Our vacuum group runs coaxial signals from detectors in ultra-high-vacuum chambers to instruments in the room. We need a six-way coaxial feedthrough with BNC jacks on both sides of a CF63 flange.

1. Six separate 50 ohm lines. Standing-wave ratio with ordinary plugs at most 1.5 to 2 GHz and 2.0 to 4 GHz. Each centre conductor carries 3 A.
2. Every shield is isolated from the chamber and from the other shields, to avoid ground loops. Centre to shield, and shield to flange: 1 kV DC and at least 1 gigaohm.
3. Chamber pressure 1e-10 mbar, room air outside. Helium leakage at most 2e-10 Pa m3/s. The gasket joint must be leak-testable from outside.
4. Service from -196 to 450 C, cables removed for baking; at least 100 bakes.
5. Flange to ISO 3669: 114 mm across, 17.5 mm thick; eight 8.4 mm holes on 92.2 mm; gasket recess 82.5 mm; knife tip on 77.2 mm, 0.65 mm under the face.
6. Jacks to IEC 61169-8. Outside: barrel 9.60 to 9.70 mm, free for 10.5 mm; studs 1.9 to 2.06 mm, 10.97 to 11.07 mm over the tips. Inside: bore 8.31 to 8.46 mm, closing to 8.10 to 8.15 mm; reference plane 8.4 mm deep; dielectric at most 4.72 mm across, 4.8 to 5.3 mm proud of that plane; contact for pins of 1.32 to 1.37 mm, at least 4.95 mm deep. Pin entry at most 13.3 N, withdrawal at least 0.56 N.
7. Plug couplings are 14.5 mm across. Leave at least 6 mm between neighbours for fingers.
8. Jacks stand at most 15 mm beyond the sealing face and 30 mm beyond the flange's back.
9. Any jack survives a 445 N pull along its axis and a 100 N sideways knock at its mouth.
10. 200 a year. This is a premium product: a leak costs us far more than the part does, but the volume won't repay costly tooling.

# The design

**What the brief loads**

1. **Forces.** Air pushes on the area inside the knife edge: π/4 × 77.2² mm² × 0.1013 N/mm² = 474 N. One terminal sees only about 21 N of that. The jacks' 445 N pull and 100 N knock therefore size the terminals, and heat sizes the seals.

2. **Heat.** Between room temperature and 450 C, stainless steel grows about 0.5% more than a ceramic-sealing alloy. Something must yield or flex at every bake, and it must not be the ceramic.

**Six plugs inside one knife edge**

3. **One jack in the middle, five on a 44 mm circle.** The brief needs a pitch of 14.5 + 6 = 20.5 mm. Two rows of three at that pitch put the corner jacks 22.9 mm out, against 20.5 mm for a ring. Six on a ring need no more radius than one plus five, but every plug then has two close neighbours. With one in the middle, the outer five are 25.9 mm apart and only the centre is close, at 22 mm. The cost is a centre plug with five neighbours, so it goes on first.

**Keeping steel away from ceramic**

4. **Six finished terminals, welded in.** Brazing the ceramics straight into the flange saves a piece per line. But cooling from the furnace, steel shrinks about 0.9% more than alumina, or 0.13 mm on a 14 mm ring, and one leak scraps all six lines. Separate terminals can be tested before they meet the flange.

5. **A thin sleeve takes the mismatch.** It is made of Kovar, an iron-nickel-cobalt alloy that expands much like alumina up to 450 C. Its 16.25 mm head sits in a 16.3 mm seat and is welded at the rim. Its 15 mm tail stands free in a 15.5 mm port, so the flange's growth and the weld's heat stay off the ceramic.

**A shield that floats**

6. **An alumina ring between sleeve and shield.** It is 14.2 mm outside, 11.5 mm inside and 11 mm long. Metal covers 3.5 mm at each end, which leaves 4 mm of bare surface on the air side.

7. **Metal outside the ceramic.** The simplest seal brazes the shell into the ring's bore. Kovar shrinks about 0.2% more than alumina from the braze, so an inner shell would pull away by 0.023 mm on 11.5 mm. A separate cap grips the ring from outside instead, and cooling squeezes the joint. The skirts on cap and sleeve are 0.35 mm thick, so they follow the ceramic.

8. **Check on the skirts.** The worst knock is at the vacuum-side mouth, 37.7 mm from the root of the cap's skirt: 100 × 37.7 / 57.7 mm³ = 65 MPa. The 445 N pull adds 445 / 16.1 mm² = 28 MPa if both come together.

**One shell, two jacks**

9. **A single Kovar tube, 54.5 mm long.** Two half-shells would put a joint in the signal's return path. The cap seats on an 11.3 mm land, wider than the 11 mm over the studs, so it slides on from the vacuum end and stops at a 12 mm shoulder.

10. **Studs in one piece with the shell.** Pressed-in studs would have at most a 0.65 mm wall to hold them. Solid ones see 445 / 2 / 3.14 mm² = 71 MPa in shear.

11. **Heights.** On the air side the shoulder ends 13.2 mm behind the flange, and 10.5 mm of free barrel must follow, so 23.7 mm is the least. I take 25 mm. On the vacuum side 12 mm keeps the coupling clear of the sealing face.

**Holding 50 ohms through ceramic**

12. **Open line.** A 3 mm pin in a 6.6 mm bore gives 60 × ln(6.6/3) = 47 ohms.

13. **Necked under the collars.** Each jack has an alumina tube with a 7.2 mm collar seated in the shell. A pin filling its 2.2 mm bore would give about 23 ohms there. Necked to 1.7 mm, it gives about 45. Ahead of the collar the tube is only 4.65 mm across, with a gap round it.

14. **Only the air-side tube seals.** Its collar is brazed all round, and a Kovar washer joins its rear stub to the pin. The vacuum-side collar has two flats, 5.8 mm apart, which vent the space between.

**A spring that survives the furnace**

15. **Four sawn fingers in hard-drawn nickel alloy 625.** Copper spring alloys would lose their temper in the braze. A 1.1 mm lip meets the plug's pin, and each finger lifts 0.12 to 0.15 mm with an estimated 1.2 to 1.5 N. The ceramic leaves 0.225 mm of room and then stops the finger.

**How each piece is made at 200 sets a year**

- **Flange, 304 stainless:** turned in two chuckings; holes, ports and leak grooves milled. The knife's flank is milled in a fine spiral, so its marks run round the seal. All port seats open to one side.
- **Sleeve, cap, washer, pin:** turned Kovar. Bores come before thin outsides. The sleeve stays bare for its weld; the others are nickel plated.
- **Shell:** turned from both ends with a band left at each jack, then milled away but for the studs; plated.
- **Ceramics:** alumina, fired and then ground on joint faces, because firing size strays. The ring is dry pressed. The tubes are pressed on a mandrel and turned before firing. Braze bands are metallised.
- **Sockets:** drilled from both ends, turned, slit with two saw cuts, plated.
- **Bought:** bar, wire and silver-copper-palladium filler. There are no bought components; gasket, bolts and cables belong to the installation.

**Order of assembly**

1. Plate the loose metal pieces, all but the sleeve and flange, and clean everything.
2. Put both sockets on the pin. Thread the washer and long insulator over the air-side socket.
3. Stand this on a graphite post. Lower on the shell, then the short insulator.
4. Lower cap, ring and sleeve over the studs; each rests on a step.
5. Braze once in vacuum near 840 C, cool slowly, and leak-test each terminal.
6. Drop six terminals into the flange from the vacuum side, studs aligned, and laser weld the rims.
7. Test for leaks, insulation and plug fit; clean and bag.

**Check against the brief**

1. Six lines: met. Standing-wave ratio: to be tested; I estimate 1.3 at 2 GHz and under 1.7 to 4 GHz. The short ceramic and socket sections depart from 50 ohms. Current: about 0.017 ohm × 3² = 0.15 W a line, before contact resistance; to be tested.
2. Isolation: least gaps are 1.17 mm shield to sleeve and 1.2 mm washer to shell. 1 kV and 1 gigaohm: to be tested.
3. Pressure and leakage: to be tested. There is no plastic, grease or closed pocket. Two grooves lead helium to the gasket: met.
4. Temperature and 100 bakes: to be tested. The weld rim yields locally at each 450 C bake. This comes of a Kovar sleeve in a steel flange and stays open: the rim's strain and its life over 100 bakes must be worked out before release, the rim reshaped if need be, and a sample needs bake cycling.
5. Flange sizes: met; 114 by 17.5 mm, eight 8.4 mm holes on 92.2 mm, recess 82.5 mm, knife tip on 77.2 mm, 0.65 mm deep.
6. Jack sizes: barrel 9.65 mm, but missed at the small flats under the studs, 9.25 mm across against at least 9.60. The flats must go unless the buyer, still to be asked, allows them. The rest is met: studs 2 mm, 11 mm over the tips, bore 8.35 closing to 8.13 mm, reference plane 8.4 mm deep, dielectric 4.65 mm across and 5 mm proud, contact 8 mm deep. Withdrawal: 4 × 1.2 × 0.2 = 1.0 N. Entry: about 9 N. Both to be tested. The fingers reach an estimated 740 MPa at the ceramic stop, close to the wire's yield of about 750, so the wire's temper after brazing must be checked, and the 2.6 mm relief narrowed if it is too soft.
7. Finger room: met, 7.5 mm at the closest, against 6.
8. Heights: met, 12 of 15 mm and 25 of 30 mm.
9. Pull and knock: to be tested. Mean stresses from these loads are low, 65 + 28 = 93 MPa in the skirts against about 280 at yield, but the braze's 0.2% shrinkage alone takes the skirts near yield; both must be worked out together. The studs' root corners may yield slightly at 445 N, so bending of the 0.45 mm wall under them needs a sum too. An alumina nose that takes the whole knock sees an estimated 150 MPa, about half of what it bears.
10. Volume: suits turning and small furnace batches; only the ceramics need press tools, of simple shape. Cost, tools included: not costed. A terminal that leaks in service must be bored out and replaced at the factory.

design.py (build123d, millimetres) builds the pieces and their assembly, and ends with product, the parts list, where each made piece names the folder of its shop programs. Its other words: joins: how the copies of a body hold; order: each copy with the way it comes from, and how far; stands: false if it is held, hung or bolted down; mounted: what a wall, door or bench holds; part_of: the larger machine; yearly: how many are made in a year; spec: the ratings, loads, sizes and flows of such a product.

FILE: design.py
"""Six-way, double-ended, floating-shield 50 ohm BNC feedthrough on a CF63 flange."""
from math import radians, tan

from build123d import *


# Flange: CF63 (ISO 3669). Depths count from the sealing face.
FLANGE_D, FLANGE_T, FLANGE_EDGE = 114, 17.5, 0.2
BOLTS, BOLT_CIRCLE, BOLT_HOLE = 8, 92.2, 8.4
RECESS_D, FLOOR_DEPTH, RECESS_CORNER = 82.5, 1.2, 0.5
KNIFE_D, KNIFE_DEPTH, KNIFE_FLANK, KNIFE_BACK = 77.2, 0.65, 20, 70
RIM_GROOVE_W, RIM_GROOVE_DEPTH = 0.6, 0.4
LEAK_W, LEAK_DEPTH, LEAK_ANGLE = 1.2, 0.5, 180 / BOLTS
RING_PORTS, PORT_CIRCLE, PORT_START = 5, 44, 36
SEAT_D, SEAT_EDGE = 16.3, 0.25
PORT_D = 15.5

# Play on the diameter at brazed and welded seats; metallising takes up half of it on the ceramics
METAL_PLAY, CERAMIC_PLAY = 0.05, 0.1

# Jack faces: BNC (IEC 61169-8). Depths count from the mouth.
SHELL_D, MOUTH_D, MOUTH_EDGE = 9.65, 8.9, 0.15
JACK_BORE, JACK_BORE_DEPTH = 8.35, 5.5
CONTACT_BORE, CONTACT_DEPTH, REFERENCE_DEPTH = 8.13, 6.5, 8.4
STUD_D, STUD_SPAN, STUD_DEPTH, STUD_EDGE = 2, 11, 4.25, 0.1
NOSE_D, NOSE_DEPTH = 4.65, 3.4
PIN_D, PIN_DEPTH = 2.15, 3.45

# Shell
VACUUM_HEIGHT = 12
AIR_HEIGHT = 25
COLLAR_SEAT, LINE_BORE = 7.3, 6.6  # the step between them sets the depth of each nose
LAND_D, LAND_L, SHOULDER_D, SHOULDER_L = 11.3, 3.5, 12, 1  # the cap's seat, wider than the studs
FLAT_SPAN, FLAT_L = 9.25, 5
STUD_ANGLE = 11  # all terminals are turned alike

# Weld sleeve
WELL_D, WELL_DEPTH, WELL_CORNER, WELL_EDGE = 15.2, 5, 0.4, 0.15
WEB_HOLE, WEB_EDGE = 12, 0.25  # the floor stops over 1 short of the floating shield
WEB_T, TAIL_D, TAIL_BORE, SLEEVE_L = 1, 15, 13.4, 17

# Outer insulator and shield cap: thin skirts on sleeve and cap shrink onto the ring as the braze cools
RING_L, RING_BORE, CERAMIC_EDGE = 11, 11.5, 0.15
SKIRT_BORE, SKIRT_L, CAP_T, CAP_EDGE = 14.3, 3.5, 4, 0.3

# Inner insulators, seal washer and centre pin
FINGER_ROOM_D = 2.6
FINGER_ROOM_L, TUBE_BORE, ROOT_R = 7, 2.2, 0.5
COLLAR_DEPTH, COLLAR_L, VENT_SPAN = 14, 4, 5.8
STUB_D, STUB_L, WASHER_T, HUB_D, HUB_L = 4.2, 2, 0.5, 3.2, 2.5
LINE_D, NECK_D = 3, 1.7  # near 50 ohms in the open bore, and under each collar
SPIGOT_L, PIN_EDGE = 1.5, 0.15

# Socket: a plug's pin of 1.32 to 1.37 bears on the lip only, and lifts each finger 0.12 to 0.15 with 1.2 to 1.5 N
SLIT_W, LIP_D, LIP_LEAD = 0.4, 1.1, 0.25  # sawn, straight fingers with a lip, not bent shut
SOCKET_L, SOCKET_BORE, SLIT_L, LIP_L, DRILL_POINT = 9.5, 1.4, 6.5, 0.6, 140

FLANK_DEPTH = KNIFE_DEPTH + (RECESS_D - KNIFE_D) / 2 * tan(radians(KNIFE_FLANK))
FLOOR_D = KNIFE_D - 2 * (FLOOR_DEPTH - KNIFE_DEPTH) / tan(radians(KNIFE_BACK))
HEAD_D, HEAD_L = SEAT_D - METAL_PLAY, WELL_DEPTH + WEB_T
SEAT_DEPTH = FLOOR_DEPTH + HEAD_L
SHELL_L = VACUUM_HEIGHT + FLANGE_T + AIR_HEIGHT
MIDDLE_DEPTH = SHELL_L / 2 - VACUUM_HEIGHT
STUD_Z, STUD_H = SHELL_L / 2 - STUD_DEPTH, (STUD_SPAN - FLAT_SPAN) / 2
RING_D, RING_DEPTH = SKIRT_BORE - CERAMIC_PLAY, FLOOR_DEPTH + SLEEVE_L - SKIRT_L
CAP_BORE, CAP_Z = LAND_D + METAL_PLAY, MIDDLE_DEPTH - RING_DEPTH - RING_L - CAP_T
COLLAR_D, WASHER_HOLE = COLLAR_SEAT - CERAMIC_PLAY, PIN_D + METAL_PLAY
STEP_DEPTH = COLLAR_DEPTH + COLLAR_L
STEP_Z, TUBE_L = SHELL_L / 2 - STEP_DEPTH, STEP_DEPTH - NOSE_DEPTH
WASHER_Z = STEP_Z - STUB_L
PIN_SHOULDER = SHELL_L / 2 - PIN_DEPTH - SOCKET_L
SPIGOT_D = SOCKET_BORE - METAL_PLAY

PORTS = [Location(), *PolarLocations(PORT_CIRCLE / 2, RING_PORTS, PORT_START, rotate=False)]
BOLT_PLACES = list(PolarLocations(BOLT_CIRCLE / 2, BOLTS))
STUD_SEATS = [Pos(Z=z) * Rot(Y=side) * Pos(Z=FLAT_SPAN / 2) for z in (STUD_Z, -STUD_Z) for side in (90, -90)]
UP = (Align.CENTER, Align.CENTER, Align.MIN)
DOWN = (Align.CENTER, Align.CENTER, Align.MAX)


def rims(part, diameter):
    """The round edges of one diameter, lowest first."""
    circles = part.edges().filter_by(GeomType.CIRCLE)
    return circles.filter_by(lambda edge: abs(2 * edge.radius - diameter) < 0.001).sort_by(Axis.Z)


def make_flange():
    """Sealing face at z = 0, vacuum above."""
    with BuildPart() as flange:
        Cylinder(FLANGE_D / 2, FLANGE_T, align=DOWN)
        chamfer(rims(flange, FLANGE_D), FLANGE_EDGE)
        # Gasket recess with the knife edge, and the groove round the rim
        with BuildSketch(Plane.XZ) as section:
            Polygon((0, 0), (0, -FLOOR_DEPTH), (FLOOR_D / 2, -FLOOR_DEPTH), (KNIFE_D / 2, -KNIFE_DEPTH),
                    (RECESS_D / 2, -FLANK_DEPTH), (RECESS_D / 2, 0), align=None)
            fillet(section.vertices().sort_by(Axis.Y)[0], RECESS_CORNER)
            with Locations((FLANGE_D / 2, -FLANGE_T / 2)):
                Rectangle(2 * RIM_GROOVE_DEPTH, RIM_GROOVE_W)
        revolve(axis=Axis.Z, mode=Mode.SUBTRACT)
        with Locations(BOLT_PLACES):
            Hole(BOLT_HOLE / 2)
        with Locations(PORTS):
            CounterBoreHole(PORT_D / 2, SEAT_D / 2, SEAT_DEPTH)
        chamfer(rims(flange, SEAT_D).group_by(Axis.Z)[-1], SEAT_EDGE)
        chamfer([*rims(flange, BOLT_HOLE), *rims(flange, PORT_D).group_by(Axis.Z)[0]], FLANGE_EDGE)
        # Two leak-test grooves, midway between bolts
        with BuildSketch():
            Rectangle(FLANGE_D, LEAK_W, rotation=LEAK_ANGLE)
        extrude(amount=-LEAK_DEPTH, mode=Mode.SUBTRACT)
    return flange.part


def make_weld_sleeve():
    """Weld rim at z = 0. The thin tail stands free in the port and keeps the flange's growth off the ceramic."""
    with BuildPart() as sleeve:
        Cylinder(HEAD_D / 2, HEAD_L, align=DOWN)
        Cylinder(TAIL_D / 2, SLEEVE_L, align=DOWN)
        CounterBoreHole(WEB_HOLE / 2, WELL_D / 2, WELL_DEPTH)
        fillet(rims(sleeve, WELL_D)[0], WELL_CORNER)
        fillet([rims(sleeve, WELL_D)[-1], rims(sleeve, HEAD_D)[-1]], WELL_EDGE)
        with Locations(Plane.YX.offset(SLEEVE_L)):
            CounterBoreHole(TAIL_BORE / 2, SKIRT_BORE / 2, SKIRT_L, SLEEVE_L - HEAD_L)
        fillet(rims(sleeve, TAIL_BORE)[-1], WELL_CORNER)
        fillet(rims(sleeve, WEB_HOLE), WEB_EDGE)
    return sleeve.part


def make_shield_cap():
    """Its back, at z = 0, rests on the shell's shoulder; its skirt grips the ring from outside."""
    with BuildPart() as cap:
        with Locations((0, 0, CAP_T + SKIRT_L)):
            Cylinder(TAIL_D / 2, CAP_T + SKIRT_L, align=DOWN)
            CounterBoreHole(CAP_BORE / 2, SKIRT_BORE / 2, SKIRT_L)
        chamfer(rims(cap, TAIL_D)[0], CAP_EDGE)
    return cap.part


def make_shell():
    """A BNC jack at each end, the middle at z = 0, vacuum above."""
    mouth = SHELL_L / 2
    with BuildPart() as shell:
        with BuildSketch(Plane.XZ):
            Polygon((LINE_BORE / 2, 0), (SHELL_D / 2, 0), (SHELL_D / 2, mouth), (JACK_BORE / 2, mouth),
                    (JACK_BORE / 2, mouth - JACK_BORE_DEPTH), (CONTACT_BORE / 2, mouth - CONTACT_DEPTH),
                    (CONTACT_BORE / 2, mouth - REFERENCE_DEPTH), (COLLAR_SEAT / 2, mouth - REFERENCE_DEPTH),
                    (COLLAR_SEAT / 2, STEP_Z), (LINE_BORE / 2, STEP_Z), align=None)
            mirror(about=Plane.XZ)
            # Land and shoulder for the cap
            with Locations((SHELL_D / 2, CAP_Z)):
                Rectangle((LAND_D - SHELL_D) / 2, LAND_L, align=Align.MIN)
                Rectangle((SHOULDER_D - SHELL_D) / 2, SHOULDER_L, align=(Align.MIN, Align.MAX))
        revolve(axis=Axis.Z)
        chamfer(rims(shell, JACK_BORE), (MOUTH_D - JACK_BORE) / 2)
        fillet(rims(shell, SHELL_D).group_by(lambda edge: abs(edge.center().Z))[-1], MOUTH_EDGE)
        # Each stud stands on a flat and is one with the shell, so no shank shows in the bore
        with Locations(STUD_SEATS):
            Box(FLAT_L, SHELL_D, STUD_H, align=UP, mode=Mode.SUBTRACT)
            Cylinder(STUD_D / 2, STUD_H, align=UP)
        chamfer(rims(shell, STUD_D).group_by(lambda edge: abs(edge.center().X))[-1], STUD_EDGE)
    return shell.part


# On the ceramics, stock is what the fired blank carries on its ground faces.
def make_outer_insulator(stock=0):
    """Vacuum face at z = 0. The bare bore passes over the studs."""
    # It is brazed on two outside bands that stop 1.5 short of its ends, so that each skirt can flex at its root
    with BuildPart() as ring:
        with Locations((0, 0, stock)):
            Cylinder(RING_D / 2 + stock, RING_L + 2 * stock, align=DOWN)
            Hole(RING_BORE / 2)
        chamfer(rims(ring, RING_D + 2 * stock), CERAMIC_EDGE + 2 * stock)
    return ring.part


def insulator_tube(stock):
    """Seating face at z = 0. The collar carries the nose, the bore centres the socket, the relief stops its fingers."""
    with BuildPart() as tube:
        with Locations((0, 0, -stock)):
            Cylinder(COLLAR_D / 2 + stock, COLLAR_L + stock, align=UP)
        with Locations((0, 0, TUBE_L + stock)):
            Cylinder(NOSE_D / 2 + stock, TUBE_L, align=DOWN)
            CounterBoreHole(TUBE_BORE / 2 - stock / 2, FINGER_ROOM_D / 2, FINGER_ROOM_L + stock)
        fillet(rims(tube, NOSE_D + 2 * stock)[0], ROOT_R)
        chamfer([*rims(tube, COLLAR_D + 2 * stock), rims(tube, NOSE_D + 2 * stock)[-1]], CERAMIC_EDGE + 2 * stock)
    return tube.part


def make_short_insulator(stock=0):
    """Vacuum side, clear of the pin's seal. Two flats on its collar vent the line."""
    with BuildPart() as insulator:
        add(insulator_tube(stock))
        Box(SHELL_D, VENT_SPAN, SHELL_L, mode=Mode.INTERSECT)
    return insulator.part


def make_long_insulator(stock=0):
    """Air side. Its collar shuts the shell's bore, and the stub behind it carries the washer."""
    with BuildPart() as insulator:
        add(insulator_tube(stock))
        Cylinder(STUB_D / 2, STUB_L + stock, align=DOWN)
        Hole(TUBE_BORE / 2 - stock / 2)
        fillet(rims(insulator, STUB_D)[-1], ROOT_R)
    return insulator.part


def make_seal_washer():
    """Its face seals on the long insulator, its hub on the pin."""
    with BuildPart() as washer:
        Cylinder(STUB_D / 2, WASHER_T, align=UP)
        Cylinder(HUB_D / 2, HUB_L, align=UP)
        Hole(WASHER_HOLE / 2)
    return washer.part


def make_centre_pin():
    """Alike both ways from z = 0: the body, which rests on the washer's hub; the hub's seat; a neck; a spigot for the socket."""
    with BuildPart() as pin:
        Cylinder(LINE_D / 2, WASHER_Z - HUB_L, align=UP)
        Cylinder(PIN_D / 2, WASHER_Z, align=UP)
        Cylinder(NECK_D / 2, PIN_SHOULDER, align=UP)
        Cylinder(SPIGOT_D / 2, PIN_SHOULDER + SPIGOT_L, align=UP)
        chamfer([rims(pin, PIN_D)[-1], rims(pin, SPIGOT_D)[-1]], PIN_EDGE)
        mirror(about=Plane.XY)
    return pin.part


def make_socket():
    """Four spring fingers, bored from behind up to their lip; brazed end at z = 0."""
    lip, bore = LIP_D / 2, SOCKET_BORE / 2
    cone = (bore - lip) / tan(radians(DRILL_POINT / 2))
    with BuildPart() as socket:
        with BuildSketch(Plane.XZ):
            Polygon((bore, 0), (PIN_D / 2, 0), (PIN_D / 2, SOCKET_L), (lip + LIP_LEAD, SOCKET_L),
                    (lip, SOCKET_L - LIP_LEAD), (lip, SOCKET_L - LIP_L), (bore, SOCKET_L - LIP_L - cone), align=None)
        revolve(axis=Axis.Z)
        with Locations((0, 0, SOCKET_L)):
            Box(SLIT_W, PIN_D, SLIT_L, align=DOWN, mode=Mode.SUBTRACT)
            Box(PIN_D, SLIT_W, SLIT_L, align=DOWN, mode=Mode.SUBTRACT)
    return socket.part


# The flange is upright, as on a side port, with the vacuum side toward -y.
FACE = Location((0, 0, FLANGE_D / 2), (90, 0, 0))
TERMINALS = [FACE * port * Rot(Z=STUD_ANGLE) for port in PORTS]
MIDDLES = [place * Pos(Z=-MIDDLE_DEPTH) for place in TERMINALS]
ENDS = [Rot(), Rot(X=180)]  # vacuum side, air side
NUMBERS = range(1, len(PORTS) + 1)


def outward(place):
    return tuple(Plane(place).z_dir)


def sockets_of(n):
    """Name and place of each socket of terminal n."""
    return [(f"Socket-{k}", MIDDLES[n - 1] * end * Pos(Z=PIN_SHOULDER)) for k, end in enumerate(ENDS, 2 * n - 1)]


def terminal_joins(n):
    """Silver-copper-palladium brazes, all in one furnace run; then the rim is laser welded from the vacuum side."""
    # Filler, metallising and weld beads are not drawn
    brazed = [("Seal washer", "Centre pin"), ("Seal washer", "Long insulator"), ("Long insulator", "Shell"),
              ("Short insulator", "Shell"), ("Shell", "Shield cap"), ("Shield cap", "Outer insulator"),
              ("Outer insulator", "Weld sleeve")]
    return [*[[socket, f"Centre pin-{n}", "braze"] for socket, _ in sockets_of(n)],
            *[[f"{a}-{n}", f"{b}-{n}", "braze"] for a, b in brazed],
            [f"Weld sleeve-{n}", "Flange-1", "weld"]]


def terminal_steps(n):
    """One terminal, of pieces that are plated loose."""
    # In the furnace one post carries the air-side nose and socket; every other piece rests on a step above them
    stack = [("Seal washer", 1), ("Long insulator", 1), ("Shell", -1), ("Short insulator", -1),
             ("Shield cap", -1), ("Outer insulator", -1), ("Weld sleeve", -1)]
    return [{"put": [f"Centre pin-{n}"]},
            *[{"put": [socket], "from": outward(place), "travel": SOCKET_L} for socket, place in sockets_of(n)],
            *[{"put": [f"{name}-{n}"], "from": [0, side, 0], "travel": SHELL_L} for name, side in stack]]


if __name__ == "__main__":
    sleeve, ring, cap, shell = make_weld_sleeve(), make_outer_insulator(), make_shield_cap(), make_shell()
    long_tube, short_tube = make_long_insulator(), make_short_insulator()
    washer, pin, socket = make_seal_washer(), make_centre_pin(), make_socket()
    assembly = Compound(children=[
        FACE * make_flange(),  # Flange-1
        *[place * Pos(Z=-FLOOR_DEPTH) * sleeve for place in TERMINALS],  # Weld sleeve
        *[place * Pos(Z=-RING_DEPTH) * ring for place in TERMINALS],  # Outer insulator
        *[place * Pos(Z=CAP_Z) * cap for place in MIDDLES],  # Shield cap
        *[place * shell for place in MIDDLES],  # Shell
        *[place * Pos(Z=-STEP_Z) * Rot(X=180) * long_tube for place in MIDDLES],  # Long insulator
        *[place * Pos(Z=-WASHER_Z) * washer for place in MIDDLES],  # Seal washer
        *[place * Pos(Z=STEP_Z) * short_tube for place in MIDDLES],  # Short insulator
        *[place * pin for place in MIDDLES],  # Centre pin
        *[place * socket for n in NUMBERS for _, place in sockets_of(n)],  # Socket
    ])

KOVAR = {"material": "nickel alloy Kovar", "finish": "nickel"}
ALUMINA = {"material": "ceramic Al2O3", "finish": "white ceramic"}
PIECES = {
    "Flange": {"folder": "flange", "material": "stainless steel 304", "finish": "stainless steel"},
    "Weld sleeve": {"folder": "weld_sleeve", **KOVAR, "finish": "bright nickel alloy"},  # bare, as turned
    "Outer insulator": {"folder": "outer_insulator", **ALUMINA},
    "Shield cap": {"folder": "shield_cap", **KOVAR},
    "Shell": {"folder": "shell", **KOVAR},
    "Long insulator": {"folder": "long_insulator", **ALUMINA},
    "Seal washer": {"folder": "seal_washer", **KOVAR},
    "Short insulator": {"folder": "short_insulator", **ALUMINA},
    "Centre pin": {"folder": "centre_pin", **KOVAR},
    # Hard-drawn spring wire: it keeps a yield of about 750 MPa through the braze, and stays springy at 450 C
    "Socket": {"folder": "socket", "material": "nickel alloy 625", "finish": "nickel"},
}
SEALING = ["Weld sleeve", "Outer insulator", "Shield cap", "Shell", "Long insulator", "Seal washer", "Centre pin"]
MOUTHS = [(n, MIDDLES[n - 1] * end * Pos(Z=SHELL_L / 2)) for n in NUMBERS for end in ENDS]

product = {
    "name": "Six-way BNC feedthrough on a CF63 flange",
    "yearly": 200,
    "pieces": PIECES,
    "joins": [join for n in NUMBERS for join in terminal_joins(n)],
    "order": [*[{"group": f"terminal {n}", "steps": terminal_steps(n)} for n in NUMBERS],
              {"put": ["Flange-1"]},
              *[{"put": [f"@terminal {n}"], "from": outward(FACE), "travel": SHELL_L + FLANGE_T} for n in NUMBERS]],
    "stands": False,
    "mounted": ["Flange-1"],
    "part_of": "vacuum chamber",
    "spec": {
        "mates": [["Flange-1", "CF63 flange", tuple(FACE.position), outward(FACE)],
                  *[[f"Shell-{n}", "BNC jack", tuple(mouth.position), outward(mouth)] for n, mouth in MOUTHS]],
        "vacuum": ["Flange-1", *[f"{name}-{n}" for name in SEALING for n in NUMBERS]],  # the wall to the air
        "mbar": 1e-10, "bar": 1, "bake_c": 450, "range_c": [-196, 450],
        "volts": 1000, "amps": 3, "ohms": 50,  # DC withstand, current and impedance of a line, not a supply
        "size": [FLANGE_D, SHELL_L, FLANGE_D], "grams": 1300,
        # The air's push inside the knife edge, the pull that a BNC coupling holds, and a knock on a jack at each side
        "loads": [{"on": "Flange-1", "newtons": 475, "way": [0, -1, 0]},
                  {"on": "Shell-1", "newtons": 445, "way": [0, 1, 0]},
                  *[{"on": "Shell-1", "newtons": 100, "way": [0, 0, -1], "at": tuple(mouth.position)} for _, mouth in MOUTHS[:2]]],
    },
}
